**Power feed for knee mill tables**

**Who and why**
- Small workshops and toolrooms crank the milling table by hand. It is tiring and leaves an uneven finish.
- We want an electric power feed for the right end of the table, turning the existing leadscrew.

**Work**
- Feed from 15 rpm or less to at least 100 rpm, at 8 N m on the leadscrew; 12 N m briefly.
- Up to 60 rpm, the set speed holds within 10% from 2 to 8 N m.
- Rapid traverse: at least 150 rpm against 3 N m, only while held, under 10 N of push.
- Left, neutral and right, each held. In neutral or without power, the hand crank turns freely.
- A jammed table sees no more than 30 N m at the screw.
- Full load up to a third of any hour.

**Fit**
- Table end: four M10 or 3/8 in holes, 152 mm apart 48 mm above the screw, and 66 mm apart 77 mm above.
- The mill-side kit brings a 24 mm bearing race, a dial that closes the unit's front around the screw, and a 48-tooth right-hand spiral bevel gear (module 1.55, 35° spiral, 10 mm face). Race centre and gear apex lie 29 mm out from the table end.
- Later versions must fit other table ends.

**Limits**
- 220 mm wide, 360 mm high, 100 mm out from the table end; 48 mm out within 50 mm of the screw.
- From 150 mm below the screw, 60 mm is free inward under the table.
- 4 kg at most: one person holds it while bolting it on.
- 110 V, 50/60 Hz; touchable metal safe. Coolant splash and chips.
- Controls face the operator at the front of the mill.
- Wearing motor parts replaceable on the mill.

**Business**
- 5,000 a year, middle price.
- We machine, fabricate and assemble; ordinary trade suppliers offer castings, forgings, mouldings, extrusions, sheet and powder-metal parts, windings and electronics.

## Design

**What the screw asks for**

I want margin over the brief, so I size for 10 N m running and 15.5 N m peak. The kit's gear has 48 teeth. A ten-tooth pinion gives 4.8:1, so the shaft below it carries 10/4.8 = 2.1 N m, about 2.2 with losses, and 3.4 N m at the peak.

At 122 rpm and 10 N m the screw takes 10 × 12.8 = 128 W. An induction motor near 2,800 rpm would need about 0.5 N m to supply 150 W before gear losses. A series motor near 9,000 rpm needs 0.16 N m, from much less iron. With 4 kg to spend, I take the series motor. It also speeds up when lightly loaded, which suits rapid traverse. The price is brushes, and a control that must hold the speed.

For 180 rpm at the screw I allow 13,200 rpm at the motor, or 73:1 overall. That leaves 15.3:1 between motor and shaft.

**Motor beside the shaft**

In line with the shaft, a single planetary stage of 15.3:1 with a seven-tooth sun needs planets of about 46 teeth, and three of those collide. Two stages would work, with many more wheels. Instead I stand the motor upright beside the drive shaft. One pair does the job: 7 steel teeth on the motor shaft and 107 nylon teeth, helical at 20°, module 0.7.

The centres are 0.7 × 57 / cos 20° = 42.5 mm. Module 0.8 would make them 48.5 mm and push the motor 6 mm outward. I keep 0.7 for now: 3.4 N m at 39.9 mm radius is 85 N on a 9 mm face, or 143 N when the clutch slips at 5.7 N m. The hot nylon's root stress must be worked out before release; if it is too high, face or module must grow. The gear is 81 mm across and sits at the bottom, where the table leaves room behind.

The motor shaft is 42CrMo4, with hobbed, hardened teeth. The nylon ring is moulded onto the clutch rotor, then hobbed true to the rotor's bore. Both motor cores are stamped from 0.5 mm electrical steel, stacked 48 mm high. The commutator is at the bottom, so the brushes sit in holders through the front and back walls, under screwed caps.

**One clutch for three jobs**

The crank must turn freely, the drive must engage from a switch, and a jam must slip. A dog clutch does the first two. In a jam, though, the armature at 13,200 rpm carries about 40 J (a 0.32 kg cylinder of 16.6 mm radius), and all of it goes into the teeth. I choose an electromagnetic friction clutch on the drive shaft. On the leadscrew it would have to hold 4.8 times the torque.

The gear and rotor run loose on the shaft on a PTFE-lined bush. A fixed coil in an iron cup magnetises the rotor across two 0.25 mm radial gaps, so no slip rings are needed. Slots in rotor and plate make the flux cross their faces four times, for an estimated pull of 650 N. Less 9 N of release spring, with friction of 0.3 at 24 mm mean radius, it slips at about 4.6 N m. Depending on how the faces lie, I expect 4.3 to 5.7 N m, above the 3.4 N m peak while friction stays over 0.24.

The gap is set by a stack: 1 mm washer plus 5.5 mm disc hub, less 3.45 mm to the disc's upper face and 2.8 mm of plate, leaves 0.25 mm. The washer comes in 0.1 mm steps.

Rotor, field cup and drive disc are sintered, with straight walls and few levels; the rotor's outer groove is turned afterwards. The plate is stamped and ground flat.

**Pinion and shaft**

At the teeth's mean radius of 6.7 mm, 3.4 N m makes about 500 N. The 35° spiral adds up to 390 N of thrust away from the screw, and less the other way when reversed. The pinion is case-hardened 16MnCr5, with a ball bearing below its teeth and a small needle bearing on a pilot above. Cutting it in one piece with the shaft would put the whole length through hardening and grinding. So it has an 8 mm shank pinned into a plain 14 mm C45 shaft. The lower ball bearing rests on the field cup, whose three screws take the downward thrust.

**Housings and table end**

The body is two A380 die castings with walls of about 3 mm. At 5,000 a year the dies replace a great deal of milling. A vertical split would run through the drive shaft's bearing bores. I split horizontally: shaft and motor stand in the lower half, and the upper half comes down over them on two dowels. Each half's seats can then be bored whole. The castings need draft, cored backs and machining stock in the seats.

The head carries a 24 × 32 × 16 needle bearing for the kit's race. The table holes go in a separate adapter, held by two M6 screws and two spring pins. Another table end then needs only another adapter, and the head has six spare holes for it.

**Controls in the splash**

The panel sits on the side facing the operator, with most of its controls sunk in a tray under a hood, and a foam gasket behind it. The direction knob turns 30° each way. A sprung ball drops into three cones that meet in crests, so the knob cannot rest between positions. A cam behind it presses one changeover switch at each end. The rapid button runs through the knob's centre; its spring gives 4 N at rest and about 6 N pressed, plus 1.5 N of switch. Switches, potentiometer and board come out with the panel.

Cover, panel, knobs and cam are injection-moulded with even walls and draft. Bearings, toggles, breaker, lamp, glands, brushes and fasteners are bought.

**Putting it together**

1. Lower housing: dowels, potted field cup, brush holders, glands.
2. Drive shaft with pinion and bearings; then stator, armature and bridge, brushes and leads.
3. Upper housing with its needle bearings, screwed from below.
4. Panel with controls and board, built aside.
5. From below: washer, gear with rotor, washer, disc pin, plate with disc, nut, cover.
6. Adapter and label last.

**Against the brief**

- Torque and feed: estimated 122 rpm at 10 N m, 15.5 N m at the peak, and down to about 10 rpm. To be tested.
- Speed within 10%: estimated 7%. To be tested; the control loop needs a bench run first.
- Rapid: estimated 170 rpm against 3 N m. To be tested. Push about 7.5 N, under the 10 N allowed: met; the spring ends it on release.
- Three held positions: met, by cones at 0 and 30° each way.
- Free crank: met. It turns pinion, shaft, disc and plate; gear and motor stand still.
- Jam: 5.7 × 4.8 = 27 N m by estimate, but the limit isn't shown: friction of 0.33 already makes it 30, and a cold coil pulls harder. Both spreads must be worked out and the coil current limited to suit. To be tested.
- Fit to table and kit: met, with holes 152 and 66 mm apart, 48 and 77 mm up, and race centre and apex 29 mm out. Other table ends: met through the adapter.
- Size: met. 196 of 220 mm wide over the rapid button, 324 of 360 mm high, 86 of 100 mm out, 45 of 48 mm near the screw, 22 of 60 mm inward under the table, or about 50 mm with the cords bent down.
- Mass: estimated 3.4 kg. To be weighed.
- 110 V supply: designed for it, and a series motor takes 50 or 60 Hz; the peak of 2.4 A is under the 3.15 A breaker.
- Safe metal: the housing has an earth screw and a strap bonds both toggles. A metal bush on the breaker would rely on the breaker's own insulation, and one failure there could make it live. So the bush is plastic, with 1.5 mm of wall between its nut and the reset button, which is plastic too. Each unit must pass an earth-bond and insulation test.
- Splash: to be tested. The knobs' spindles pass the panel without seals; if it leaks there, they need them.
- Controls toward the operator: met.
- Brushes: both caps are outside, but the rear one faces in under the table. To be tried on a mill.
- Duty: to be tested, and my main worry. About 57 W is lost at full load in a closed body of roughly 0.075 m². At 10 W/m²K that is 76 K if it never stops. A 130 °C cut-out in the field winding protects it. The windings' rise above the body is still to be worked out; if the cut-out trips within 20 minutes, they need more copper or the body more surface.
- Price: not costed.

The clutch gap is the other weak spot. At 0.4 mm a hot coil may no longer pull the plate in, so assembly must hold 0.2 to 0.3 mm.

design.py (build123d, millimetres) builds the pieces and their assembly, and ends with product, the parts list, where each made piece names the folder of its shop programs. Its other words: bodies: what moves as one, the first standing still; joins: how the copies of a body hold; joints: a tree, each at 0 in the pose drawn; after: joints that move first; stops: copies that meet at the end of a range; couples: gears, screws, belts and cables; followers: pushed along until they touch; springs: their two ends; order: each copy with the way it comes from, and how far; show: about six seconds of the product at work; stands: false if it is held, hung or bolted down; mounted: what a wall, door or bench holds; along: threaded on before the wire is fixed; part_of: the larger machine; yearly: how many are made in a year; spec: the ratings, loads, sizes and flows of such a product; harnesses: wires and cables with their ends, holds and runs, cut to length. Part 1 of 3:

FILE: design.py
"""Power feed for the table of a knee mill: series motor, helical stage, magnetic clutch, spiral bevel pinion."""
from functools import cache
from math import acos, atan, atan2, copysign, cos, degrees, pi, radians, sin, sqrt, tan

from build123d import *


# Housings: the drive shaft stands on the z axis
BOTTOM, SEAM, SHOULDER, NECK, SCREW_AXIS = 33, 63, 143, 176, 226
FRONT, BACK = -55, 27  # depth
MID = (FRONT + BACK) / 2
HALF_WIDTH, WALL, EDGE_R = 74.5, 3, 2.5
FLOOR = BOTTOM + WALL
SIDE_DRAFT, DRAFT, NECK_LEAN = 0.7, 1, 4
CORNERS = [(x, MID + y) for x in (-62, 62) for y in (-33.5, 33.5)]  # housing screws
DOWELS, DOWEL, DOWEL_FITS = [(-28, MID - 36), (12, MID + 36)], (3, 10), (2.99, 3.02)  # tight in the lower half, sliding in the upper
CORES_MEET = (BOTTOM + 5 + SEAM) / 2
FLUTES, FLUTE_PITCH, FLUTE_W, FLUTE_DEPTH = 9, 11.25, 7.5, 1.1
FLUTE_START, FLUTE_OVER, SQUARE_Z = 92.5, 17.5, (72.5, 84.5)
LABEL, LABEL_X, LABEL_Z = (73, 18.5, 0.2), -12.5, 49
COLLAR_R, CHAMBER_R, COLLAR_END, BEAD_Z, GROOVE_R = 48.8, 46.6, 15, 18.5, 47.9
COVER_R, COVER_WALL, COVER_Z = 50.5, 1.6, (6, 22)
FIN_ANGLE, FIN_R, FIN_T = 28, (28, 39, 49), 2  # radial, each side of the front; radii of the wedge's toe and of its level foot
HOOK_ARC, COVER_CROWN = 20, 4
GLAND_X, GLAND_Z = (-39, -14), 51
EARTH, CLIP_SCREW, LUG_Z, LUG_THREAD = (-14, -42), (-2, -44), 44, 7.6

# Head
HEAD_R, HEAD_FRONT, HEAD_BACK = 41.9, -14, 17
POCKET_R, POCKET_STEP, POCKET_FLOOR, FLOOR_R = 39.5, 8, 3, 37.5
BOSS_R, BOSS_FACE = 21.2, -8
NEEDLE_BEARING = (24, 32, 16)  # NK 24/16, for the race on the leadscrew's 5/8 in end
HEAD_SCREWS = [(x, 12) for x in (-28.5, 28.5)]
HEAD_HOLES = HEAD_SCREWS + [(x, -z) for x, z in HEAD_SCREWS] + [(x, z) for x in (-22.5, 22.5) for z in (-22.5, 22.5)]
HEAD_PINS = [(x, 31) for x in (-8, 8)]

# Adapter: its back lies on the end of the table
ADAPTER_T, SEAT, HOOD_H, HOOD_R, RIB, ADAPTER_BORE = 16, 12, 32, 47.5, 4, 44
ADAPTER_OUTLINE = [(51.5, -32.5, 5), (67.5, 25.5, 14), (97.5, 34.5, 16), (86.5, 97.5, 7)]  # x, y, corner radius
TABLE_HOLES, TABLE_HOLE_D = [(-76, 48), (-33, 77), (33, 77), (76, 48)], 10.5  # for 3/8-16 or M10 cap screws on 18 mm washers

# Gears: 107:7 here, and 48:10 to the leadscrew's bevel gear; 13,200 rpm at the motor is 180 rpm there
MODULE, HELIX, SHIFT, BACKLASH = 0.7, 20, 0.25, 0.06
MOTOR_TEETH, GEAR_TEETH, GEAR_Z, GEAR_W, GEAR_WEB, GEAR_RIM_R = 7, 107, 23.5, 9, 3.4, 37
CENTRES = MODULE * (MOTOR_TEETH + GEAR_TEETH) / 2 / cos(radians(HELIX))
MOTOR = (sqrt(CENTRES**2 - MID**2), MID)
BEVEL_MODULE, PINION_TEETH, BEVEL_TEETH, BEVEL_FACE, SPIRAL, BEVEL_SHIFT = 1.55, 10, 48, 10, 35, 0.4
NORMAL_MODULE = BEVEL_MODULE * cos(radians(SPIRAL))
APEX = BEVEL_MODULE * BEVEL_TEETH / 2  # from the pinion's heel to the leadscrew's axis
HEEL = SCREW_AXIS - APEX
PILOT_BEARING, PILOT_SEAT_D, PILOT_Z = (6, 10, 6), 9.98, HEEL + BEVEL_FACE + 0.5  # drawn cup HK 0606 in an R6 seat

# Drive shaft and clutch
B607, B6200, B6901 = (7, 19, 6, 10.8), (10, 30, 9, 16.4), (12, 24, 6, 15.8)  # bore, outside, width, inner ring
K5, N7 = 0.006, 0.015  # what a shaft's seat is over, and the needle bearing's seat under, its size; ball bearings slide in H7 seats
SHAFT_BEARING_Z, NECK_BEARING_Z, PINION_PIN_Z = 35, 176, 167
SHAFT_D, SHAFT_END, SHANK_D, SHANK_L = 14, 4.3, 8, 16
END_SHIM, THRUST_WASHER, MOTOR_SHIM = 0.5, 1, 1  # picked in steps of 0.1, for the end play of shaft and rotor and the squeeze of the wave washer
ROTOR_Z, ROTOR_R, ROTOR_HUB_R, ROTOR_BORE_R, ROTOR_WEB, ROTOR_RIM, ROTOR_HUB = 16, 34.5, 13, 32, 3.5, 14, 17.8
ROTOR_BUSH, ROTOR_GROOVE, RADIAL_GAP, CLUTCH_GAP = (10, 12, 15), (6.5, 2, 0.8), 0.25, 0.25  # groove: height, width, depth
FIELD_H, FIELD_BACK, WINDOW_R, FIELD_R = 12.5, 3.5, (17.1, 29.9), 22.25  # the poles end clear of the rotor's web, with all end play taken up
FIELD_SCREWS, LEAD_ANGLE = (40, 160, 280), 220
COIL_H, COIL_WALL, COIL_INSET, POTTING = 7.5, 0.85, 1.35, 0.65
CUP_R = (WINDOW_R[0] + 0.15, WINDOW_R[1] - 0.55)  # it centres on the inner pole, and leaves room outside for its gate's stub
ROTOR_SLOTS, PLATE_SLOTS = [(19, 21, 113), (27.6, 29.6, 115)], [(22.9, 26, 109)]  # inner and outer radius, arc
PLATE_T, PLATE_R, PLATE_BORE, SLEEVE = 2.8, 31, 33, (3.2, 4.5, 5)
SLEEVE_R, SLEEVE_ANGLES = 19.7, (0, 120, 240)
DISC_T, DISC_R, DISC_HUB_R, DISC_HUB, DISC_BORE, DISC_PIN_L = 2, 24, 11.5, 5.5, 10.15, 18
PLATE_Z = ROTOR_Z - CLUTCH_GAP - PLATE_T
DISC_Z = ROTOR_Z - THRUST_WASHER - DISC_HUB
CROSS_PIN_Z = DISC_Z + DISC_HUB - 1.7
SLEEVE_Z = PLATE_Z - SLEEVE[2]
RELEASE_SPRING = dict(wire=0.45, outer=6, fitted_length=SLEEVE[2] - DISC_T)

# Motor
MOTOR_SHAFT_D, MOTOR_BEARING_Z, COMMUTATOR_Z, COMMUTATOR_R, COMMUTATOR_H = 9, (35.7, 137), 43.5, 10, 12
STACK_Z, STACK_H, STATOR_R, STATOR_FLATS, STATOR_BORE_R, AIR_GAP = 68, 48, 31, 50, 17, 0.4
SLOTS, TIE_Y, TIE_THREAD, REGISTER, BRIDGE_H, FAN_Z, WAVE_Z = 12, 27, 9.8, 3, 24, 127, 34.5
BRUSH_Z, BRUSH, LINER, LINER_ENDS = 48, (5, 6), (6, 7, 0.5), (12, 35)
LINER_WALL, HOLDER_D, HOLDER_START, HOLDER_FLANGE, CAP_THREAD = 0.4, 14, 18, (15.6, 14.3, 1.5), 11
CAP_SLOT, CAP_SLOT_ANGLE = (8.5, 1.5, 1.6), 55
HOLDER_SEAT, HOLDER_SCREW_Y = BACK - MID, 30.5
PROTECTOR, PROTECTOR_AT = (4, 20, 8), (-25.4, 0, -4.5)  # laced into the lower end turns of the field

# Controls: x, y on the panel from the direction knob's axis, z outward from the panel's back
KNOB_Z, PANEL_W, PANEL_Y, PANEL_T = 80, 72, (-40.5, 62), 2.5
TRAY_W, TRAY_Y, TRAY_BACK = 52, (-18, 52), -5.5
GASKET_T, GASKET_GAP = 1, 0.7  # free and squeezed
TRAY_FLOOR = TRAY_BACK + PANEL_T
KNOB_RIM, KNOB_SCREW_Z = TRAY_FLOOR + 0.1, 6  # the knob's end play is set by its screw
PANEL_SCREWS = [(x, y) for y in (-35, 39) for x in (-31, 31)]
POWER_AT, BREAKER_AT, LEVER_L = (9, 33), (16, 43), 15.5
BREAKER_BUSH, RESET_D, RESET_TOP, RESET_TRAVEL = (10, 13), 6, 9.3, 1.5  # the bush is plastic and needs its wall
JOG_AT, LAMP_AT, SPEED_AT = (-17, POWER_AT[1]), (-12, 43), (-18, -28)
KNOB_R, KNOB_TOP, POINTER_R, THROW = 13.5, 25, 26.5, 30
SPINDLE_D, SPINDLE_FLATS, SPINDLE_END, CAM_Z, CAM_T, CAM_R = 11, 8.5, 10, -9, 2.5, 17.5
SPINDLE_DRAFT, STOP_R, STOP_ARC = 0.55, 15, 40
LOBE_R, LOBE_H, DETENT_R, DETENT_FLANK, DETENT_SEAT, BALL_D = 15, 4.3, 11.5, 35, 21, 4
DIMPLE_R = DETENT_R * sin(radians(THROW / 2))  # the three cones meet in crests, so the knob rests nowhere between
DETENT_DEPTH = DIMPLE_R * tan(radians(DETENT_FLANK))
BUTTON_D, BUTTON_Z, BUTTON_SEAT, BUTTON_TRAVEL, STEM_D, STEM_END = 10, 21.5, 12, 2.2, 4, -13.6
BOARD_Z, BOARD_T, BOARD_W, BOARD_Y = -26.75, 1.6, 51, (-35.5, 56.5)  # the microswitches stand on it and are pressed 0.85
OPENING = (BOARD_W + 2.2, BOARD_Y[1] - BOARD_Y[0] + 2)  # the board comes out with the panel
POT_BODY, POT_SPINDLE, SPEED_KNOB_H = (9.7, 11, 6.8), 35, 9
STRAP, STRAP_EYE, NOTCH_R, NUT_H = (47, 8.6, 0.3), (20, POWER_AT[1]), 2.5, 2  # the earth lead passes the board in a notch
TOGGLE_Z = TRAY_BACK - NUT_H - STRAP[2]  # a back nut clamps the strap on each toggle's steel case
POSTS = [(x, y) for x in (-20, 20) for y in (-12, 22)]
PLUNGER_X, PLUNGER_TOP, TOGGLE_PIVOT, TOGGLE_TILT = -2.5, 11.8, 6.9, 12.5
BALL_Z = TRAY_FLOOR - DETENT_DEPTH + BALL_D / 2 / cos(radians(DETENT_FLANK))
DETENT_SPRING = dict(wire=0.6, outer=3.8, fitted_length=DETENT_SEAT - BALL_Z - BALL_D / 2 + 0.48)
BUTTON_SPRING = dict(wire=0.55, outer=6.5, fitted_length=BUTTON_Z - BUTTON_SEAT)
PINS = {"switch": [(-8, 0), (0.8, 0), (8, 0)], "toggle": [(-4.7, 0), (0, 0)], "changeover": [(0, 0), (-4.7, 0), (4.7, 0)],
        "breaker": [(-6, 0), (6, 0)], "lamp": [(-2.5, 0), (2.5, 0)], "pot": [(2.5, 7), (0, 7), (-2.5, 7), (-4.2, 0), (4.2, 0)]}

ON_FLOOR = (Align.CENTER, Align.CENTER, Align.MIN)
HANGING = (Align.CENTER, Align.CENTER, Align.MAX)
PANEL_SEAT = Plane((-HALF_WIDTH, MID, KNOB_Z), x_dir=(0, -1, 0), z_dir=(-1, 0, 0))
PANEL = PANEL_SEAT.offset(GASKET_GAP)
BRUSH_AXES = [Plane((*MOTOR, BRUSH_Z), x_dir=(1, 0, 0), z_dir=(0, way, 0)) for way in (-1, 1)]
GLAND_SEATS = [Plane((x, BACK, GLAND_Z), x_dir=(1, 0, 0), z_dir=(0, 1, 0)) for x in GLAND_X]


def polar(radius, angle):
    return radius * cos(radians(angle)), radius * sin(radians(angle))


def head_plane(y):
    """Square to the leadscrew, on its axis, looking to the front."""
    return Plane((0, y, SCREW_AXIS), x_dir=(1, 0, 0), z_dir=(0, -1, 0))


SWITCHES = [Pos(-PLUNGER_X, 0)] + [Pos(*polar(LOBE_R, 90 + a)) * Rot(Z=90) * Pos(-PLUNGER_X, 0) for a in (THROW, -THROW)]
DEVICES = {"Rapid switch": (SWITCHES[0], "switch"), "Left switch": (SWITCHES[1], "switch"), "Right switch": (SWITCHES[2], "switch"),
           "Power switch": (Pos(*POWER_AT), "toggle"), "Jog switch": (Pos(*JOG_AT), "changeover"), "Breaker": (Pos(*BREAKER_AT), "breaker"),
           "Lamp": (Pos(*LAMP_AT), "lamp"), "Potentiometer": (Pos(*SPEED_AT), "pot")}
BOARD_PINS = {name: [(-p.X, p.Y) for p in ((place * Pos(*pin)).position for pin in PINS[kind])] for name, (place, kind) in DEVICES.items()}


def turned(*points):
    """The (radius, z) section revolved about z."""
    with BuildPart() as part:
        with BuildSketch(Plane.XZ):
            Polygon(*points, align=None)
        revolve(axis=Axis.Z)
    return part.part


def tube(bore, outside, length):
    return turned((bore / 2, 0), (outside / 2, 0), (outside / 2, length), (bore / 2, length))


def drafted(d, start, end, angle=DRAFT):
    """A round boss or core, d across at z = start, that narrows toward z = end."""
    return turned((0, start), (d / 2, start), (d / 2 - abs(end - start) * tan(radians(angle)), end), (0, end))


def tapered(sketch, way, angle=DRAFT, end_r=0):
    """Each face of the sketch drawn along the vector way, its walls leaning in by the draft angle."""
    solids = []
    for face in sketch.faces():
        with BuildPart() as prism:
            extrude(face, Vector(way).length, dir=way)
            walls = [f for f in prism.faces() if abs(f.normal_at().dot(Vector(way))) < 1e-4]
            draft(walls, Plane(face.center(), z_dir=way), angle)
            if end_r:
                fillet(prism.edges().group_by(Axis((0, 0, 0), way))[-1], end_r)
        solids.append(prism.solid())
    return solids


def rounded(sketch, r):
    """The faces that have room for it, with their corners rounded."""
    return Sketch([offset(offset(face, -r), r) for face in sketch.faces() if face.area > 20 * r**2])


def sector(inner, outer, arc):
    """A part of a ring, with its middle on +x."""
    with BuildSketch() as ring:
        Circle(outer)
        Circle(inner, mode=Mode.SUBTRACT)
        Polygon((0, 0), *[polar(2 * outer, a) for a in (-arc / 2, 0, arc / 2)], align=None, mode=Mode.INTERSECT)
    return ring.sketch


def drilled(d, depth):
    """A blind hole from z = 0 down, with the drill's point."""
    return turned((0, 0), (d / 2, 0), (d / 2, -depth), (0, -depth - 0.3 * d))


def tapped(d, pitch, depth):
    """A blind thread from z = 0 down, with the core hole that runs on under it."""
    core, deep = (d - pitch) / 2, depth + 2 * pitch
    return turned((0, 0), (d / 2, 0), (d / 2, -depth), (core, -depth), (core, -deep), (0, -deep - 0.6 * core))


def toothed(module, teeth, shift, helix=0, round_root=False):
    """The section of a 20 degree involute gear, a tooth on +x."""
    pressure = atan(tan(radians(20)) / cos(radians(helix)))
    pitch = module * teeth / 2 / cos(radians(helix))
    base, tip, root = pitch * cos(pressure), pitch + module * (1 + shift), pitch - module * (1.25 - shift)

    def flank(r, side):
        roll = acos(min(base / r, 1))
        half = (pi / 2 + 2 * shift * tan(radians(20))) / teeth - BACKLASH / 2 / pitch
        return r, side * degrees(half + tan(pressure) - pressure - tan(roll) + roll)

    foot, step = root + 0.45 * module * round_root, 360 / teeth
    rise = [foot, (foot + 2 * tip) / 3 - 0.3 * module, tip]
    with BuildSketch() as section:
        with BuildLine():
            for k in range(teeth):
                up, down = ([polar(r, a + k * step) for r, a in (flank(r, side) for r in rise)] for side in (-1, 1))
                ThreePointArc(*up)
                ThreePointArc(up[2], polar(tip, k * step), down[2])
                ThreePointArc(*down)
                ThreePointArc(down[0], polar(root, (k + 0.5) * step), polar(foot, flank(foot, -1)[1] + (k + 1) * step))
        make_face()
    return section.face()


def helical(teeth, shift, hand, width):
    """Helical teeth, z = 0 at mid face."""
    twist = hand * degrees(width * sin(radians(HELIX)) / (MODULE * teeth / 2))
    section = Pos(Z=-width / 2) * Rot(Z=-twist / 2) * toothed(MODULE, teeth, shift, HELIX)
    return Solid.extrude_linear_with_rotation(section, (0, 0, -width / 2), (0, 0, width), twist)


# Die castings. stock is what the die leaves on faces that are machined.
def adapter_casting(stock=0):
    inside = HEAD_R + 0.5
    with BuildSketch() as outline:
        corners = ADAPTER_OUTLINE + [(-x, y, r) for x, y, r in ADAPTER_OUTLINE[::-1]]
        with BuildLine():
            FilletPolyline(*[c[:2] for c in corners], radius=[c[2] for c in corners], close=True)
        make_face()
    with BuildSketch(Plane.XZ) as section:  # seat, hood and plate, from the leadscrew's axis outward
        with BuildLine():
            FilletPolyline((0, -stock), (140, -stock), (140, ADAPTER_T), (HOOD_R + 1, ADAPTER_T), (HOOD_R, HOOD_H), (inside + 0.7, HOOD_H),
                           (inside, SEAT - 0.6), (0, SEAT - 0.6), radius=[0, 0, 0, 8, 2.5, 1, 1, 0], close=True)
        make_face()
    with BuildSketch() as webs:
        Circle(ADAPTER_BORE / 2 + RIB - 1)
        Rectangle(140, RIB)
        Rectangle(RIB, 50, align=(Align.CENTER, Align.MAX))
        for x, y in TABLE_HOLES:
            Rectangle(140, RIB, rotation=degrees(atan2(y, x)), align=(Align.MIN, Align.CENTER))
        for places, r in ((TABLE_HOLES, 11.8), (HEAD_SCREWS, 6.5), (HEAD_PINS, 6)):
            with Locations(places):
                Circle(r)
    with BuildSketch() as hollow:
        Circle(inside)
        Rectangle(2 * inside, 50, align=(Align.CENTER, Align.MAX))
    room = offset(outline.sketch, -RIB) - webs.sketch
    pockets = [(room - offset(hollow.sketch, RIB), ADAPTER_T - RIB), (room & offset(hollow.sketch, 0.5), SEAT - RIB)]
    with BuildPart() as adapter:
        revolve(section.sketch, Axis.Z, 180)
        for leg in (section.sketch, mirror(section.sketch, Plane.YZ, mode=Mode.PRIVATE)):
            extrude(leg, 40, dir=(0, -1, 0))
        add(tapered(Pos(Z=-1) * outline.sketch, (0, 0, HOOD_H + 2), 1.5), mode=Mode.INTERSECT)
        fillet([e for e in adapter.edges() if abs(e.center().Z - ADAPTER_T) < 0.01 and e.center().Y > 90], 1.2)
        with BuildSketch(Plane.XY.offset(SEAT + stock)):
            Circle(inside - 2)
            offset(outline.sketch, -1, mode=Mode.INTERSECT)
        extrude(amount=-2)
        for plan, depth in pockets:
            add(tapered(Pos(Z=-1) * rounded(plan, 1.6), (0, 0, depth + 1), 2.5, 0.8), mode=Mode.SUBTRACT)
        with Locations(HEAD_SCREWS + HEAD_PINS):
            add(drafted(4.6, -1, SEAT - 2, 2.5), mode=Mode.SUBTRACT)
        add(drafted(ADAPTER_BORE, -1, SEAT + 1, 3), mode=Mode.SUBTRACT)
        with Locations(TABLE_HOLES):
            add(turned((0, -1), (4.6, -1), (5, 6), (9.2, 6), (9.6, ADAPTER_T - 0.5), (11.1, ADAPTER_T + 1), (0, ADAPTER_T + 1)), mode=Mode.SUBTRACT)
    return adapter.part


def make_adapter():
    with BuildPart() as adapter:
        add(adapter_casting())
        for places, d in ((TABLE_HOLES, TABLE_HOLE_D), (HEAD_SCREWS, 6), (HEAD_PINS, 5)):
            with Locations(places):
                Hole(d / 2)
    return adapter.part


def side_profile(stock=0):
    with BuildSketch(Plane.YZ) as profile:
        with BuildLine():
            FilletPolyline((FRONT, SEAM - stock), (FRONT, SHOULDER - 1), (HEAD_FRONT, NECK - 2), (HEAD_FRONT, 280), (HEAD_BACK - 0.6, 280),
                           (HEAD_BACK - 0.6, NECK + 12), (BACK, NECK), (BACK, SEAM - stock), radius=[0, 4, 22, 0, 0, 6, 6, 0], close=True)
        make_face()
    return profile.sketch


def panel_pad(low, high):
    """The flat seat of the control panel, between two heights on the panel."""
    with BuildPart() as pad:
        with BuildSketch(PANEL_SEAT):
            with Locations((0, (low + high) / 2)):
                Rectangle(PANEL_W - 1, high - low)
        extrude(amount=-2.5)
    return pad.part


@cache
def panel_opening():
    with BuildPart() as opening:
        with BuildSketch(PANEL_SEAT.offset(1)) as plan:
            with Locations((0, sum(BOARD_Y) / 2)):
                RectangleRounded(*OPENING, 2)
        add(tapered(plan.sketch, (8, 0, 0), 3))
    return opening.part


def upper_outside(stock=0):
    tangent = Vector(0, SCREW_AXIS) + Vector(polar(HEAD_R, -NECK_LEAN))
    neck = tangent.X - (tangent.Y - NECK) * tan(radians(NECK_LEAN))
    depth, boss = POCKET_FLOOR - HEAD_FRONT, POCKET_FLOOR - BOSS_FACE
    with BuildPart() as pocket:  # z = 0 on its floor
        add(turned((0, 0), (FLOOR_R, 0), (FLOOR_R + 0.4, POCKET_STEP), (POCKET_R - 0.4, POCKET_STEP + 0.5), (POCKET_R, depth + 1), (0, depth + 1)))
        with Locations(HEAD_HOLES[2:]):
            add(drafted(10, 0, -1.5, 48))
        add(turned((0, -1), (BOSS_R + 2, -1), (BOSS_R, boss), (0, boss)), mode=Mode.SUBTRACT)
        with BuildSketch() as pad:
            with Locations((0, 7 - FLOOR_R)):
                Rectangle(29, 28)
        add(tapered(pad.sketch, (0, 0, 4), 10), mode=Mode.SUBTRACT)
        with Locations(Location((0, PILOT_Z - SCREW_AXIS, POCKET_FLOOR), (-90, 0, 0))):
            Cylinder(PILOT_BEARING[1] / 2 + 1.8, 8, align=ON_FLOOR, mode=Mode.SUBTRACT)
    slope = Plane((0, FRONT, SHOULDER - 1), x_dir=(1, 0, 0), z_dir=(0, SHOULDER + 1 - NECK, HEAD_FRONT - FRONT))
    with BuildSketch(Plane.XZ.offset(-FRONT)) as flutes:
        with GridLocations(FLUTE_PITCH, 0, FLUTES, 1):
            with Locations((0, FLUTE_START)):
                RectangleRounded(FLUTE_W, SHOULDER + 3 - FLUTE_START, 0.8, align=(Align.CENTER, Align.MIN))
            with Locations([(0, z) for z in SQUARE_Z]):
                RectangleRounded(FLUTE_W, FLUTE_W, 0.8)
    with BuildSketch(slope) as flute_ends:
        with GridLocations(FLUTE_PITCH, 0, FLUTES, 1):
            SlotOverall(2 * FLUTE_OVER, FLUTE_W - 0.1, rotation=90)
    with BuildPart() as body:
        with BuildSketch(Plane.XZ.offset(-BACK - 0.5)) as outline:
            with BuildLine():
                side = FilletPolyline((HALF_WIDTH, SEAM - 5), (HALF_WIDTH, SHOULDER), (neck, NECK), tangent, radius=[6, 14])
                mirror(side, Plane.YZ)
                ThreePointArc(tangent, (0, SCREW_AXIS + HEAD_R), (-tangent.X, tangent.Y))
                Line((-HALF_WIDTH, SEAM - 5), (HALF_WIDTH, SEAM - 5))
            make_face()
        add(tapered(outline.sketch, (0, FRONT - BACK - 1, 0), SIDE_DRAFT))
        extrude(side_profile(stock), HALF_WIDTH + 1, both=True, mode=Mode.INTERSECT)
        fillet([e for e in body.edges() if SEAM + 1 < e.center().Z < SHOULDER - 10], EDGE_R)
        add(panel_pad(SEAM - stock - KNOB_Z, PANEL_Y[1] - 0.5))
        add(tapered(flutes.sketch, (0, FLUTE_DEPTH, 0), 25), mode=Mode.SUBTRACT)
        add(tapered(flute_ends.sketch, slope.z_dir * -FLUTE_DEPTH, 25), mode=Mode.SUBTRACT)
        with BuildSketch(head_plane(HEAD_BACK + stock)) as land:  # the face that lies on the adapter
            Circle(HEAD_R - EDGE_R - 0.6)
            with Locations((0, 10)):
                Rectangle(90, 88, mode=Mode.INTERSECT)
        extrude(land.sketch, 2)
        with Locations(head_plane(POCKET_FLOOR)):
            add(pocket.part, mode=Mode.SUBTRACT)
            add(drafted(NEEDLE_BEARING[1] - N7 - stock, boss + 1, -20, 2.5 * stock), mode=Mode.SUBTRACT)
        with BuildSketch(Plane.XZ.offset(-BACK)) as reliefs:  # core out the screw ribs
            with Locations([(x, SHOULDER - 23) for x, _ in CORNERS[1::2]]):
                SlotOverall(60, 5, rotation=90)
        add(tapered(reliefs.sketch, (0, -2, 0), 10), mode=Mode.SUBTRACT)
        with BuildSketch() as coring:
            Circle(FLOOR_R + 0.1)
            Circle(NEEDLE_BEARING[1] / 2 + 3.5, mode=Mode.SUBTRACT)
            with Locations((0, PILOT_Z - SCREW_AXIS + 1.8)):
                Rectangle(20, 20, align=(Align.CENTER, Align.MAX), mode=Mode.SUBTRACT)
            for places, r in ((HEAD_HOLES, 6.2), (HEAD_PINS, 5.2)):
                for x, z in places:
                    with Locations((x, z)):
                        Circle(r, mode=Mode.SUBTRACT)
                        Rectangle(10, RIB, rotation=degrees(atan2(z, x)), align=(Align.MIN, Align.CENTER), mode=Mode.SUBTRACT)
        with Locations(head_plane(HEAD_BACK + 1)):
            add(tapered(rounded(coring.sketch, 1.9), (0, 0, HEAD_BACK - POCKET_FLOOR - 4), 3, 1), mode=Mode.SUBTRACT)
            with Locations(HEAD_HOLES):
                add(drafted(7.8, 0, HEAD_BACK - POCKET_FLOOR + 2, 1.5), mode=Mode.SUBTRACT)
            with Locations(HEAD_PINS):
                add(drafted(4.7, 0, 8.5, 3), mode=Mode.SUBTRACT)
            with Locations((-33.5, -20), (33.5, -20)):
                add(drafted(5.5, 0, 11.5, 3), mode=Mode.SUBTRACT)
    return body.part


def inner_plan(boss):
    """The room in a housing at the seam, with the bosses for four screws and two dowels."""
    with BuildSketch() as plan:
        with Locations((0, MID)):
            Rectangle(2 * (HALF_WIDTH - WALL - 0.8), BACK - FRONT - 2 * WALL)
        for places, width in ((CORNERS, boss), (DOWELS, 6.5)):
            with Locations([(x, y + copysign(10, y - MID)) for x, y in places]):
                SlotCenterToCenter(20, width, rotation=90, mode=Mode.SUBTRACT)
        fillet([v for v in plan.vertices() if abs(v.Y - MID) > BACK - MID - WALL - 0.1], 1.5)
    return plan.sketch


def upper_room(stock=0):
    """What the long core forms from below."""
    roof = [(SEAM - 1, 75, FRONT, BACK), (SHOULDER - 3, 72, FRONT + 2.5, BACK), (NECK - 7, 39.2, HEAD_FRONT - 2, 23.4), (NECK - 3.5, 35.3, HEAD_FRONT - 0.5, 23),
            (NECK + 10, 35, HEAD_FRONT + 3, HEAD_BACK - 3), (NECK + 26, 34.7, HEAD_FRONT + 3.5, HEAD_BACK - 3.5)]  # z, half width, front, back
    with BuildPart() as room:
        for z, half, front, back in roof:
            with BuildSketch(Plane.XY.offset(z)):
                with Locations((0, (front + back) / 2)):
                    Rectangle(2 * half, back - front)
        loft(ruled=True)
        add(tapered(Pos(Z=SEAM - 2) * inner_plan(7.5), (0, 0, NECK + 28 - SEAM), 0.55), mode=Mode.INTERSECT)
        with Locations(head_plane(0)):
            Cylinder(FLOOR_R + WALL + 1.3, 60, mode=Mode.SUBTRACT)
        add(drafted(B6901[1] + 9, NECK + 20, NECK_BEARING_Z - 1, 2), mode=Mode.SUBTRACT)
        with BuildSketch(Plane.XY.offset(NECK + 20)) as tie:
            Rectangle(14, 30, align=(Align.CENTER, Align.MAX))
        add(tapered(tie.sketch, (0, 0, NECK_BEARING_Z - NECK - 21), 2), mode=Mode.SUBTRACT)
        seat, foot, top = B6901[1] / 2, NECK_BEARING_Z, NECK_BEARING_Z + B6901[2]
        add(turned((0, foot - 1.5), (seat + 1.5, foot - 1.5), (seat - stock / 2, foot + stock / 2), (seat - stock, top), (10.4, top), (10.1, PILOT_Z),
                   (4.4, PILOT_Z), (4.1, PILOT_Z + 6), (0, PILOT_Z + 6)))
    return room.part


def make_upper_housing():
    with BuildPart() as housing:
        add(upper_outside())
        add([upper_room(), panel_opening()], mode=Mode.SUBTRACT)
        with Locations([Location((x, HEAD_BACK, SCREW_AXIS + z), (-90, 0, 0)) for x, z in HEAD_PINS]):
            add(drilled(5, 7.5), mode=Mode.SUBTRACT)
        with Locations((0, 0, PILOT_Z)):
            Cylinder(PILOT_SEAT_D / 2, PILOT_BEARING[2] + 1, align=ON_FLOOR, mode=Mode.SUBTRACT)
        with Locations([Location((x, y, SEAM), (180, 0, 0)) for x, y in DOWELS]):
            add(drilled(DOWEL_FITS[1], DOWEL[1] / 2 + 1.5), mode=Mode.SUBTRACT)
        with Locations([Location((x, y, SEAM), (180, 0, 0)) for x, y in CORNERS]):
            add(tapped(4, 0.7, 15), mode=Mode.SUBTRACT)
        with Locations([PANEL_SEAT.location * Pos(*at) for at in PANEL_SCREWS[2:]]):
            Cylinder(1.5, 5.5, align=HANGING, mode=Mode.SUBTRACT)
    return housing.part


def lower_outside(stock=0):
    front = HALF_WIDTH - (BACK - FRONT) * tan(radians(SIDE_DRAFT))
    with BuildPart() as body:
        with BuildSketch(Plane.XY.offset(SEAM + stock)) as plan:
            Polygon((-front, FRONT), (front, FRONT), (HALF_WIDTH, BACK), (-HALF_WIDTH, BACK), align=None)
            fillet(plan.vertices(), EDGE_R + 1)
        add(tapered(plan.sketch, (0, 0, BOTTOM - SEAM - stock)))
        fillet(body.edges().group_by(Axis.Z)[0], EDGE_R)
        add(turned((0, BOTTOM), (CHAMBER_R, BOTTOM), (CHAMBER_R + 0.4, COLLAR_END), (COLLAR_R - 0.6, COLLAR_END), (COLLAR_R - 0.1, COLLAR_END + 1.5),
                   (COLLAR_R + 0.2, FLOOR), (0, FLOOR + 2)))
        add(panel_pad(PANEL_Y[0] + 0.5, SEAM + stock - KNOB_Z))
        with Locations(GLAND_SEATS):
            Cylinder(9.5, 2, align=HANGING)
        with Locations([axis.offset(HOLDER_SEAT) for axis in BRUSH_AXES]):
            Cylinder(HOLDER_FLANGE[0] / 2, 2, align=HANGING)
    return body.part


def holder_bore(stock=0):
    return drafted(HOLDER_D - stock, HOLDER_SEAT + 1, 20, 4 * stock)


def lower_casting(stock=0):
    with BuildPart() as pedestal:  # carries a brush holder and one side of the stator; the motor's axis is its z
        with BuildSketch(Plane.XY.offset(BOTTOM + 1)) as block:
            with Locations((0, 22)):
                RectangleRounded(20.5, HOLDER_SEAT - 23, 1.5, align=(Align.CENTER, Align.MIN))
        add(tapered(block.sketch, (0, 0, BRUSH_Z + 9.5 - BOTTOM - 1)))
        with BuildSketch(Plane.XY.offset(BRUSH_Z + 9)) as seat:
            Circle(STATOR_R + 3.3)
            Circle(STATOR_R - 2.5, mode=Mode.SUBTRACT)
            with Locations((0, TIE_Y + 0.3)):
                Circle(4.7)
            Rectangle(19, 50, align=(Align.CENTER, Align.MIN), mode=Mode.INTERSECT)
            fillet(seat.vertices(), 1)
        add(tapered(seat.sketch, (0, 0, STACK_Z + REGISTER - BRUSH_Z - 9)))
        add(drafted(2 * STATOR_R - stock, STACK_Z + 5, STACK_Z + stock, 4 * stock), mode=Mode.SUBTRACT)
        add(Pos(Y=TIE_Y) * drafted(3.1, STACK_Z + 1, STACK_Z - 8.5, 2), mode=Mode.SUBTRACT)
    with BuildPart() as housing:
        add(lower_outside(stock))
        add(tapered(Pos(Z=SEAM + 1) * inner_plan(10.6), (0, 0, FLOOR - SEAM - 1), end_r=0.8), mode=Mode.SUBTRACT)
        add(drafted(B6200[1] + 7.5, BOTTOM + 1, SHAFT_BEARING_Z + B6200[2], 2))
        with Locations(MOTOR):
            add(drafted(B607[1] + 7.5, BOTTOM + 1, WAVE_Z + B607[2], 2))
            add([pedestal.part, pedestal.part.rotate(Axis.Z, 180)])
            add(drafted(B607[1] - stock, WAVE_Z + 8, WAVE_Z, 4 * stock), mode=Mode.SUBTRACT)
            add(drafted(9, FLOOR, BOTTOM, 3), mode=Mode.SUBTRACT)
        add(drafted(B6200[1] - stock, SHAFT_BEARING_Z + 10, BOTTOM - 1, 4 * stock), mode=Mode.SUBTRACT)
        with Locations(EARTH, CLIP_SCREW):
            add(drafted(9, BOTTOM + 1, LUG_Z, 2))
        with BuildSketch(Plane.XY.offset(BOTTOM + 1)) as pads:
            with Locations([(x, BACK - 1) for x in GLAND_X]):
                RectangleRounded(19, 6, 1.5, align=(Align.CENTER, Align.MAX))
        add(tapered(pads.sketch, (0, 0, GLAND_Z + 8.5 - BOTTOM - 1)))
        with Locations(CORNERS):
            add([drafted(8.2, BOTTOM - 1, BOTTOM + 5, 3), drafted(4.3, BOTTOM + 4, CORES_MEET, 2), drafted(4.3, SEAM + 1, CORES_MEET, 2)], mode=Mode.SUBTRACT)
        with Locations(BRUSH_AXES):
            add(holder_bore(stock), mode=Mode.SUBTRACT)
        add(panel_opening(), mode=Mode.SUBTRACT)
    return housing.part


def make_lower_housing():
    with BuildPart() as housing:
        add(lower_casting())
        with Locations((0, 0, BEAD_Z - 1)):
            add(tube(2 * GROOVE_R, 2 * COLLAR_R + 2, 2), mode=Mode.SUBTRACT)
        with Locations([(x, y, SEAM) for x, y in DOWELS]):
            add(drilled(DOWEL_FITS[0], DOWEL[1] / 2 + 1.5), mode=Mode.SUBTRACT)
        for places, d in ((CORNERS, 4.5), ([polar(FIELD_R, a) for a in FIELD_SCREWS], 3.4), ([polar(FIELD_R, LEAD_ANGLE)], 6)):
            with Locations(places):
                Cylinder(d / 2, SEAM, align=ON_FLOOR, mode=Mode.SUBTRACT)
        with Locations([(MOTOR[0], MID + y, STACK_Z) for y in (-TIE_Y, TIE_Y)]):
            add(tapped(4, 0.7, TIE_THREAD), mode=Mode.SUBTRACT)
        with Locations((*EARTH, LUG_Z), (*CLIP_SCREW, LUG_Z)):
            add(tapped(4, 0.7, LUG_THREAD), mode=Mode.SUBTRACT)
        with Locations([(MOTOR[0], MID + y, BOTTOM) for y in (-HOLDER_SCREW_Y, HOLDER_SCREW_Y)]):
            Cylinder(2, BRUSH_Z - BOTTOM, align=ON_FLOOR, mode=Mode.SUBTRACT)
        with Locations(GLAND_SEATS):
            Cylinder(6, 8, align=HANGING, mode=Mode.SUBTRACT)
        with Locations([PANEL_SEAT.location * Pos(*at) for at in PANEL_SCREWS[:2]]):
            Cylinder(1.5, 5.5, align=HANGING, mode=Mode.SUBTRACT)
    return housing.part


def bridge_casting(stock=0):
    """The motor's upper bearing mount, z = 0 on the stator."""
    seat = MOTOR_BEARING_Z[1] - STACK_Z - STACK_H
    roof, r = seat + B607[2] + MOTOR_SHIM, B607[1] / 2
    with BuildPart() as bridge:
        add(turned((0, BRIDGE_H), (STATOR_R + 3.7, BRIDGE_H), (STATOR_R + 3, -REGISTER), (STATOR_R - 1.5, -REGISTER), (STATOR_R - 2.3, seat), (0, seat)))
        with BuildSketch(Plane.XY.offset(BRIDGE_H)) as strap:
            Rectangle(30, 80)
        add(tapered(strap.sketch, (0, 0, -BRIDGE_H - REGISTER), 3), mode=Mode.INTERSECT)
        with Locations((0, -TIE_Y), (0, TIE_Y)):
            add(drafted(9.6, BRIDGE_H - 1, -1))
        add(drafted(2 * r + 7, BRIDGE_H - 1, roof + 2.5, 2))
        add(drafted(2 * STATOR_R - stock, -REGISTER - 1, -stock, 4 * stock), mode=Mode.SUBTRACT)
        add(drafted(2 * r - stock, seat - 1, roof, 4 * stock), mode=Mode.SUBTRACT)
        Hole(6.5)
    return bridge.part


def make_motor_bridge():
    with BuildPart() as bridge:
        add(bridge_casting())
        with Locations((0, -TIE_Y), (0, TIE_Y)):
            Hole(2.25)
    return bridge.part


# Drive
def pinion_profile(stock=0):
    """z = 0 at the heel of the teeth; stock is left for grinding."""
    tip = BEVEL_MODULE * PINION_TEETH / 2 + NORMAL_MODULE * (1 + BEVEL_SHIFT)
    pilot, journal, shank = (d / 2 + stock for d in (PILOT_BEARING[0] - 0.005, B6901[0] + K5, SHANK_D - 0.01))
    foot = NECK_BEARING_Z - HEEL
    collar, top, end = foot + B6901[2], BEVEL_FACE + PILOT_BEARING[2] + 0.5, foot - SHANK_L
    return [(0, top), (pilot - 0.5 - stock, top), (pilot, top - 0.5 - stock), (pilot, BEVEL_FACE), (tip * (1 - BEVEL_FACE / APEX), BEVEL_FACE), (tip, 0), (5.9, 0),
            (5.9, -3), (7.5, -3), (7.5, collar), (journal, collar), (journal, foot), (shank, foot), (shank, end + 0.5 + stock), (shank - 0.5 - stock, end), (0, end)]


def make_bevel_pinion():
    """Its shank slides in the drive shaft, and is turned there until the cross holes meet."""
    section = toothed(NORMAL_MODULE, PINION_TEETH, BEVEL_SHIFT, SPIRAL, round_root=True)
    twist = degrees(tan(radians(SPIRAL)) / (BEVEL_MODULE * PINION_TEETH / 2 * (1 - BEVEL_FACE / 2 / APEX)))  # degrees a mm, left-handed
    with BuildPart() as pinion:
        add(turned(*pinion_profile()))
        Cylinder(10, BEVEL_FACE, align=ON_FLOOR, mode=Mode.SUBTRACT)
        loft([Pos(Z=z) * Rot(Z=-twist * z) * section.scale(1 - z / APEX) for z in (BEVEL_FACE * k / 16 for k in range(17))])
        with Locations(Location((0, 0, PINION_PIN_Z - HEEL), (0, 90, 0))):
            Hole(1.5)
    return pinion.part


def drive_shaft_profile():
    """z = 0 at the threaded end."""
    thread, seat, shoulder, top = (z - SHAFT_END for z in (DISC_Z, SHAFT_BEARING_Z, SHAFT_BEARING_Z + B6200[2] + END_SHIM, NECK_BEARING_Z))
    run, fit, r = (B6200[0] - 0.03) / 2, (B6200[0] + K5) / 2, SHAFT_D / 2
    return [(0, 0), (2.3, 0), (3, 0.7), (3, thread - 1.6), (2.3, thread - 1.6), (2.3, thread), (run - 0.4, thread), (run, thread + 0.4),
            (run, seat - 0.5), (fit, seat), (fit, shoulder), (r, shoulder), (r, top), (0, top)]


def make_drive_shaft():
    with BuildPart() as shaft:
        add(turned(*drive_shaft_profile()))
        with Locations((0, 0, NECK_BEARING_Z - SHAFT_END)):
            add(drilled(SHANK_D, SHANK_L + 2), mode=Mode.SUBTRACT)
        with Locations([Location((0, 0, z - SHAFT_END), (0, 90, 0)) for z in (CROSS_PIN_Z, PINION_PIN_Z)]):
            Hole(1.5)
    return shaft.part


def rotor_outline():
    with BuildSketch() as outline:
        Circle(ROTOR_R)
        with PolarLocations(ROTOR_R + 1, 12):  # keys for the nylon gear
            Circle(2, mode=Mode.SUBTRACT)
    return outline.sketch


def flux_slots(rings, start=0):
    """Three slots in each ring, with thin webs between them."""
    with BuildSketch() as slots:
        with PolarLocations(0, 3, start_angle=start):
            add([sector(*ring) for ring in rings])
    return slots.sketch


def rotor_blank():
    """z = 0 on the friction face."""
    with BuildPart() as rotor:
        extrude(rotor_outline(), ROTOR_RIM)
        with Locations((0, 0, ROTOR_WEB)):
            Cylinder(ROTOR_BORE_R, ROTOR_RIM, align=ON_FLOOR, mode=Mode.SUBTRACT)
        Cylinder(ROTOR_HUB_R, ROTOR_HUB, align=ON_FLOOR)
        extrude(flux_slots(ROTOR_SLOTS), ROTOR_WEB, dir=(0, 0, 1), mode=Mode.SUBTRACT)
    return rotor.part


def make_clutch_rotor():
    """The slots of rotor and plate send the flux four times across four lands of like area."""
    height, width, depth = ROTOR_GROOVE
    with BuildPart() as rotor:
        add(rotor_blank())
        with Locations((0, 0, height)):  # holds the gear against the thrust of its teeth
            add(tube(2 * (ROTOR_R - depth), 2 * ROTOR_R + 1, width), mode=Mode.SUBTRACT)
        Hole(ROTOR_BUSH[1] / 2)
    return rotor.part


def gear_recesses():
    """What is cored out inside the rim, on both sides of the web."""
    return [turned((0, way * GEAR_WEB / 2), (GEAR_RIM_R - 0.1, way * GEAR_WEB / 2), (GEAR_RIM_R + 0.1, way * GEAR_W), (0, way * GEAR_W)) for way in (-1, 1)]


def make_reduction_gear():
    """z = 0 at mid face."""
    with BuildPart() as gear:
        add(helical(GEAR_TEETH, -SHIFT, -1, GEAR_W))
        add(gear_recesses(), mode=Mode.SUBTRACT)
        Hole(ROTOR_R - 2)
        with Locations((0, 0, ROTOR_Z - GEAR_Z)):
            add(make_clutch_rotor(), mode=Mode.SUBTRACT)
    return gear.part


def field_cup_blank():
    """z = 0 on its back, which lies under the housing's floor; the spigot carries the bearing."""
    bore, rim, spigot = ROTOR_HUB_R + RADIAL_GAP, ROTOR_BORE_R - RADIAL_GAP, B6200[1] / 2 - 0.03
    top = SHAFT_BEARING_Z - BOTTOM
    return turned((bore, top), (spigot, top), (spigot, 0), (rim, 0), (rim, -FIELD_H), (WINDOW_R[1], -FIELD_H), (WINDOW_R[1], -FIELD_BACK),
                  (WINDOW_R[0], -FIELD_BACK), (WINDOW_R[0], -FIELD_H), (bore, -FIELD_H))


def make_field_cup():
    with BuildPart() as cup:
        add(field_cup_blank())
        with Locations([polar(FIELD_R, a) for a in FIELD_SCREWS]):
            Hole(1.5)
        with Locations(polar(FIELD_R, LEAD_ANGLE)):
            Hole(3)
    return cup.part


def make_clutch_coil():
    return tube(2 * (CUP_R[0] + COIL_INSET), 2 * (CUP_R[1] - COIL_INSET), COIL_H)


def make_coil_cup():
    """Insulates the coil from the iron, and its leads on their way through the floor; z = 0 on its back."""
    (inner, outer), wall, rim, lean = CUP_R, COIL_WALL, COIL_WALL + COIL_H, 0.08
    chimney = BOTTOM - FIELD_BACK - FLOOR - 1
    with BuildPart() as cup:
        with BuildSketch(Plane.XZ):
            with BuildLine():
                FilletPolyline((inner + lean, 0), (outer - lean, 0), (outer, rim), (outer - wall, rim), (outer - wall - lean, wall), (inner + wall + lean, wall),
                               (inner + wall, rim), (inner, rim), radius=[0.4 + wall, 0.4 + wall, 0, 0, 0.4, 0.4, 0, 0], close=True)
            make_face()
        revolve(axis=Axis.Z)
        with Locations(polar(FIELD_R, -LEAD_ANGLE)):
            add(drafted(5.8, 0, chimney, 0.55))
            add(drafted(4.2, wall, chimney, 0.55), mode=Mode.SUBTRACT)
    return cup.part


def make_coil_potting():
    return tube(2 * WINDOW_R[0], 2 * WINDOW_R[1], POTTING)


def plate_slots():
    return rounded(flux_slots(PLATE_SLOTS, 60), 0.8)


def make_clutch_plate():
    slots = plate_slots()
    with BuildPart() as plate:
        with BuildSketch():
            Circle(PLATE_R)
            Circle(PLATE_BORE / 2, mode=Mode.SUBTRACT)
            add(slots, mode=Mode.SUBTRACT)
            with Locations([polar(SLEEVE_R, a) for a in SLEEVE_ANGLES]):
                Circle(1.5, mode=Mode.SUBTRACT)
        extrude(amount=PLATE_T)
    return plate.part


def pin_slot():
    with BuildSketch() as slot:
        RectangleRounded(DISC_PIN_L + 1, 3.2, 0.8)
    return slot.sketch


def make_drive_disc():
    with BuildPart() as disc:
        Cylinder(DISC_HUB_R, DISC_HUB, align=ON_FLOOR)
        with Locations((0, 0, PLATE_Z - DISC_Z)):
            Cylinder(DISC_R, DISC_T, align=HANGING)
        extrude(pin_slot().moved(Pos(Z=DISC_HUB)), -3.4, mode=Mode.SUBTRACT)
        Hole(DISC_BORE / 2)
        with Locations([polar(SLEEVE_R, a) for a in SLEEVE_ANGLES]):
            Hole(SLEEVE[1] / 2 + 0.15)
    return disc.part


# Motor
def motor_shaft_profile(stock=0):
    """z = 0 at the middle of the teeth; the hob runs out in the neck behind them; stock is left for grinding."""
    pitch = MODULE * MOTOR_TEETH / 2 / cos(radians(HELIX))
    tip, neck = pitch + MODULE * (1 + SHIFT), pitch - MODULE * (1.3 - SHIFT)
    seat, body = (B607[0] + K5) / 2 + stock, MOTOR_SHAFT_D / 2
    low, high = (z - GEAR_Z for z in MOTOR_BEARING_Z)
    half, top = GEAR_W / 2 + 0.5, high + B607[2]
    return [(0, -half), (tip, -half), (tip, half), (neck, half), (neck, half + 3), (seat - stock - 0.4, low - 0.4), (seat, low), (seat, low + B607[2]),
            (body, low + B607[2]), (body, high), (seat, high), (seat, top - 0.5), (seat - 0.5, top), (0, top)]


def make_motor_shaft():
    """It is knurled under commutator, core and fan; the knurls are drawn smooth"""
    with BuildPart() as shaft:
        add(turned(*motor_shaft_profile()))
        Cylinder(4, GEAR_W + 1, mode=Mode.SUBTRACT)
        add(helical(MOTOR_TEETH, SHIFT, 1, GEAR_W + 1))
    return shaft.part


def armature_slots():
    with BuildSketch() as slots:
        with PolarLocations(0, SLOTS):
            Polygon((8.5, -1), (15, -2.7), (15, 2.7), (8.5, 1), align=None)
        fillet(slots.vertices(), 0.8)
    return slots.sketch


def make_armature_core():
    with BuildPart() as core:
        with BuildSketch():
            Circle(STATOR_BORE_R - AIR_GAP)
            Circle((MOTOR_SHAFT_D - 0.04) / 2, mode=Mode.SUBTRACT)
            add(armature_slots(), mode=Mode.SUBTRACT)
            with PolarLocations(STATOR_BORE_R - 1, SLOTS):
                Rectangle(3, 1.8, mode=Mode.SUBTRACT)
        extrude(amount=STACK_H)
    return core.part


def make_armature_winding():
    riser = COMMUTATOR_Z + COMMUTATOR_H - STACK_Z
    with BuildPart() as winding:
        extrude(armature_slots(), STACK_H)
        add(turned((6, 0), (15.3, 0), (15.3, -5), (10.5, riser), (6, riser)))
        add(turned((6, STACK_H), (15.3, STACK_H), (15.3, STACK_H + 5), (12, STACK_H + 9.5), (6, STACK_H + 9.5)))
    return winding.part


@cache
def make_stator_core():
    with BuildSketch() as room:
        Circle(STATOR_R - 5.5)
        Rectangle(STATOR_FLATS - 9, 2 * TIE_Y - 8.5, mode=Mode.INTERSECT)
    with BuildSketch() as shoes:
        Circle(STATOR_BORE_R + 2)
        Rectangle(20, 60, mode=Mode.SUBTRACT)
    with BuildPart() as core:
        with BuildSketch():
            Circle(STATOR_R)
            Rectangle(STATOR_FLATS, 2 * STATOR_R + 1, mode=Mode.INTERSECT)
            add(room.sketch, mode=Mode.SUBTRACT)
            add(shoes.sketch)
            Rectangle(STATOR_FLATS - 2, 17)
            Circle(STATOR_BORE_R, mode=Mode.SUBTRACT)
            with Locations((0, -TIE_Y), (0, TIE_Y)):
                Circle(2.1, mode=Mode.SUBTRACT)
        extrude(amount=STACK_H)
    return core.part


def make_field_winding():
    """Both pole coils, wound in one go, with the wire that crosses between them."""
    with BuildPart() as winding:
        with BuildSketch(Plane.XZ):
            with Locations((STATOR_BORE_R + 1.5, STACK_H / 2)):
                RectangleRounded(6.4, STACK_H + 18, 2.5, align=(Align.MIN, Align.CENTER))
        revolve(axis=Axis.Z)
        Box(22, 60, 3 * STACK_H, mode=Mode.SUBTRACT)
        add(make_stator_core(), mode=Mode.SUBTRACT)
        with Locations(PROTECTOR_AT):
            Box(*PROTECTOR, mode=Mode.SUBTRACT)
        with BuildSketch(Plane.XZ.rotated((0, 0, 50))):
            with Locations((STATOR_BORE_R + 3.5, STACK_H + 4)):
                Circle(1)
        revolve(axis=Axis.Z, revolution_arc=80)
    return winding.part


def make_fan():
    """z = 0 on the back of the disc."""
    with BuildPart() as fan:
        add(drafted(41, 0, 1.5))
        add(drafted(MOTOR_SHAFT_D + 4.5, 0, 8))
        with BuildSketch() as blades:
            with PolarLocations(12.5, 9):
                Rectangle(14.5, 1.4)
        add(tapered(blades.sketch, (0, 0, 7.5)))
        Hole((MOTOR_SHAFT_D - 0.06) / 2)
    return fan.part


def make_brush_liner():
    with BuildPart() as liner:
        with BuildSketch(Plane.XY.offset(LINER_ENDS[0])):
            RectangleRounded(*LINER)
            offset(amount=-LINER_WALL, mode=Mode.SUBTRACT)
        extrude(amount=LINER_ENDS[1] - LINER_ENDS[0])
    return liner.part


def make_brush_holder():
    """z is the distance from the motor's axis."""
    d, flats, t = HOLDER_FLANGE
    with BuildPart() as holder:
        with BuildSketch(Plane.XY.offset(HOLDER_SEAT)):
            Circle(d / 2)
            Rectangle(d + 1, flats, mode=Mode.INTERSECT)
        extrude(amount=t)
        r, ribbed = HOLDER_D / 2, HOLDER_SCREW_Y - 2
        add(turned((0, HOLDER_SEAT), (r, HOLDER_SEAT), (r - 0.12, ribbed), (r - 0.6, HOLDER_START), (0, HOLDER_START)))
        with BuildSketch(Plane.XY.offset(ribbed)):  # crush ribs
            with PolarLocations(r - 0.3, 4, start_angle=45):
                Circle(0.4)
        extrude(amount=HOLDER_SEAT - ribbed)
        with Locations((0, 0, LINER_ENDS[1])):
            Cylinder(CAP_THREAD / 2, 10, align=ON_FLOOR, mode=Mode.SUBTRACT)
        with BuildSketch():
            RectangleRounded(*LINER)
        extrude(amount=LINER_ENDS[1], mode=Mode.SUBTRACT)
    return holder.part


def make_brush_cap():
    with BuildPart() as cap:
        Cylinder(CAP_THREAD / 2, 6.5, align=ON_FLOOR)
        add(drafted(6, 0, 3, 3), mode=Mode.SUBTRACT)
        with Locations(Location((0, 0, 6.5), (0, 0, CAP_SLOT_ANGLE))):
            Box(*CAP_SLOT, align=HANGING, mode=Mode.SUBTRACT)
    return cap.part

# Covers and controls
def make_gear_cover():
    low, top = COVER_Z
    inside, floor, (toe, heel, tip) = COVER_R - COVER_WALL, low + COVER_WALL, FIN_R
    with BuildPart() as hook:  # snaps into the collar's groove: 30 degrees on, 60 off
        with BuildSketch(Plane.XZ.rotated((0, 0, -HOOK_ARC / 2))):
            Polygon((inside + 0.3, BEAD_Z + 1.7), (GROOVE_R + 0.15, BEAD_Z - 0.3), (GROOVE_R + 0.15, BEAD_Z - 0.6), (inside + 0.3, BEAD_Z - 1.26), align=None)
        revolve(axis=Axis.Z, revolution_arc=HOOK_ARC)
    with BuildPart() as fin:
        with BuildSketch(Plane.XY.offset(low + 0.5)) as root:
            with Locations((toe, 0)):
                RectangleRounded(tip - toe, FIN_T, 0.6, align=(Align.MIN, Align.CENTER))
        add(tapered(root.sketch, (0, 0, -low - 0.5)))
        with BuildSketch(Plane.XZ):
            Polygon((toe, low - COVER_CROWN / 2), (heel, 0), (tip, 0), (tip, low + 0.5), align=None)
        extrude(amount=FIN_T, both=True, mode=Mode.INTERSECT)
    with BuildPart() as cover:
        with BuildSketch(Plane.XZ) as section:
            with BuildLine():
                outer, inner = (TangentArc((0, z - COVER_CROWN), (r, z), tangent=(1, 0)) for r, z in ((COVER_R - 0.4, low), (inside - 0.2, floor)))
                Polyline(outer @ 1, (COVER_R, top), (inside + 0.2, top), inner @ 1)
                Line(outer @ 0, inner @ 0)
            make_face()
            for corner, r in (((COVER_R - 0.4, low), 1.5), ((COVER_R, top), 0.5), ((inside - 0.2, floor), 0.5)):
                fillet(section.vertices().sort_by_distance(corner)[0], r)
        revolve(axis=Axis.Z)
        with PolarLocations(0, 2, start_angle=-90 - FIN_ANGLE, angular_range=2 * FIN_ANGLE, endpoint=True):
            add(fin.part)
        with PolarLocations(0, 2):
            add(hook.part)
        with BuildSketch(Plane.XY.offset(floor - 0.8)) as ribs:  # seat on the collar's end
            with PolarLocations(inside - 0.7, 6, start_angle=30):
                Rectangle(2.8, 1.3)
        add(tapered(ribs.sketch, (0, 0, COLLAR_END - floor + 0.8)))
    return cover.part


def make_label():
    with BuildPart() as label:
        with BuildSketch():
            RectangleRounded(*LABEL[:2], 0.5)
        extrude(amount=LABEL[2])
    return label.part


def tray(inset):
    with BuildSketch() as plan:
        with Locations((0, sum(TRAY_Y) / 2)):
            RectangleRounded(TRAY_W - 2 * inset, TRAY_Y[1] - TRAY_Y[0] - 2 * inset, 4 - inset)
    return plan.sketch


def hood(*levels):
    """A loft through rectangles (z, width, lower edge, upper edge)."""
    with BuildPart() as body:
        for z, width, low, high in levels:
            with BuildSketch(Plane.XY.offset(z)):
                with Locations((0, (low + high) / 2)):
                    Rectangle(width, high - low)
        loft(ruled=True)
    return body.part


def make_control_panel():
    low, top = PANEL_Y
    with BuildPart() as panel:
        with BuildSketch() as flange:
            with Locations((0, (low + top) / 2)):
                RectangleRounded(PANEL_W, top - low, 2)
        add(tapered(flange.sketch, (0, 0, PANEL_T), 2))
        add(hood((PANEL_T, PANEL_W - 4, top - 16.5, top - 0.5), (12.5, PANEL_W - 6, top - 9.8, top - 7.2)))
        add(hood((PANEL_T, PANEL_W - 10, top - 20, top - 11.5), (13, PANEL_W - 9, top - 20, top - 10.5)), mode=Mode.SUBTRACT)
        add(hood((0, PANEL_W - 9, top - 9.3, top - 2.9), (PANEL_T, PANEL_W - 9.2, top - 9.2, top - 3), (9, PANEL_W - 10, top - 8.8, top - 7.6)), mode=Mode.SUBTRACT)
        add(tapered(tray(0), (0, 0, TRAY_BACK), 2))
        add(tapered(Pos(Z=PANEL_T) * tray(2.2), (0, 0, TRAY_FLOOR - PANEL_T), 2), mode=Mode.SUBTRACT)
        add(drafted(SPINDLE_D + 5, TRAY_BACK, CAM_Z, 2))
        add(tapered(Pos(Z=TRAY_BACK) * Rot(Z=90) * sector(DETENT_R - 2.5, DETENT_R + 2.5, 3 * THROW), (0, 0, -1.3), 10))  # backs the dimples
        with Locations(SPEED_AT):  # steadies the potentiometer's spindle
            add(drafted(10, 0, TRAY_BACK, 2))
            add(drafted(6.3, TRAY_BACK, PANEL_T, -0.6), mode=Mode.SUBTRACT)
        with Locations([(x + copysign(3.2, x), y) for x, y in PANEL_SCREWS]):  # feet that set the gasket's squeeze
            Box(2.4, 3, GASKET_GAP, align=HANGING)
        add(tapered(Pos(Z=TRAY_BACK) * sector(STOP_R, CAM_R + 0.1, STOP_ARC + 0.4), (0, 0, CAM_Z - CAM_T - TRAY_BACK), 0.6))  # stops the cam
        with Locations(POSTS):
            add(drafted(6.4, TRAY_BACK, BOARD_Z, 0.6))
            add(drafted(2.4, BOARD_Z, TRAY_BACK - 0.5, 0.5), mode=Mode.SUBTRACT)
        for places, d in (([(0, 0)], SPINDLE_D + 0.25), ([POWER_AT, JOG_AT], 6.2), ([BREAKER_AT], BREAKER_BUSH[0] + 0.3), ([LAMP_AT], 7.3)):
            with Locations(places):
                Hole(d / 2)
        with Locations([(*polar(DETENT_R, 90 + a), TRAY_FLOOR) for a in (-THROW, 0, THROW)]):  # greased
            add(turned((0, -DETENT_DEPTH), (2 * DIMPLE_R, DETENT_DEPTH), (0, DETENT_DEPTH)), mode=Mode.SUBTRACT)
        with Locations([(x, y, PANEL_T) for x, y in PANEL_SCREWS]):
            CounterSinkHole(1.7, 3.36, counter_sink_angle=90)
    return panel.part
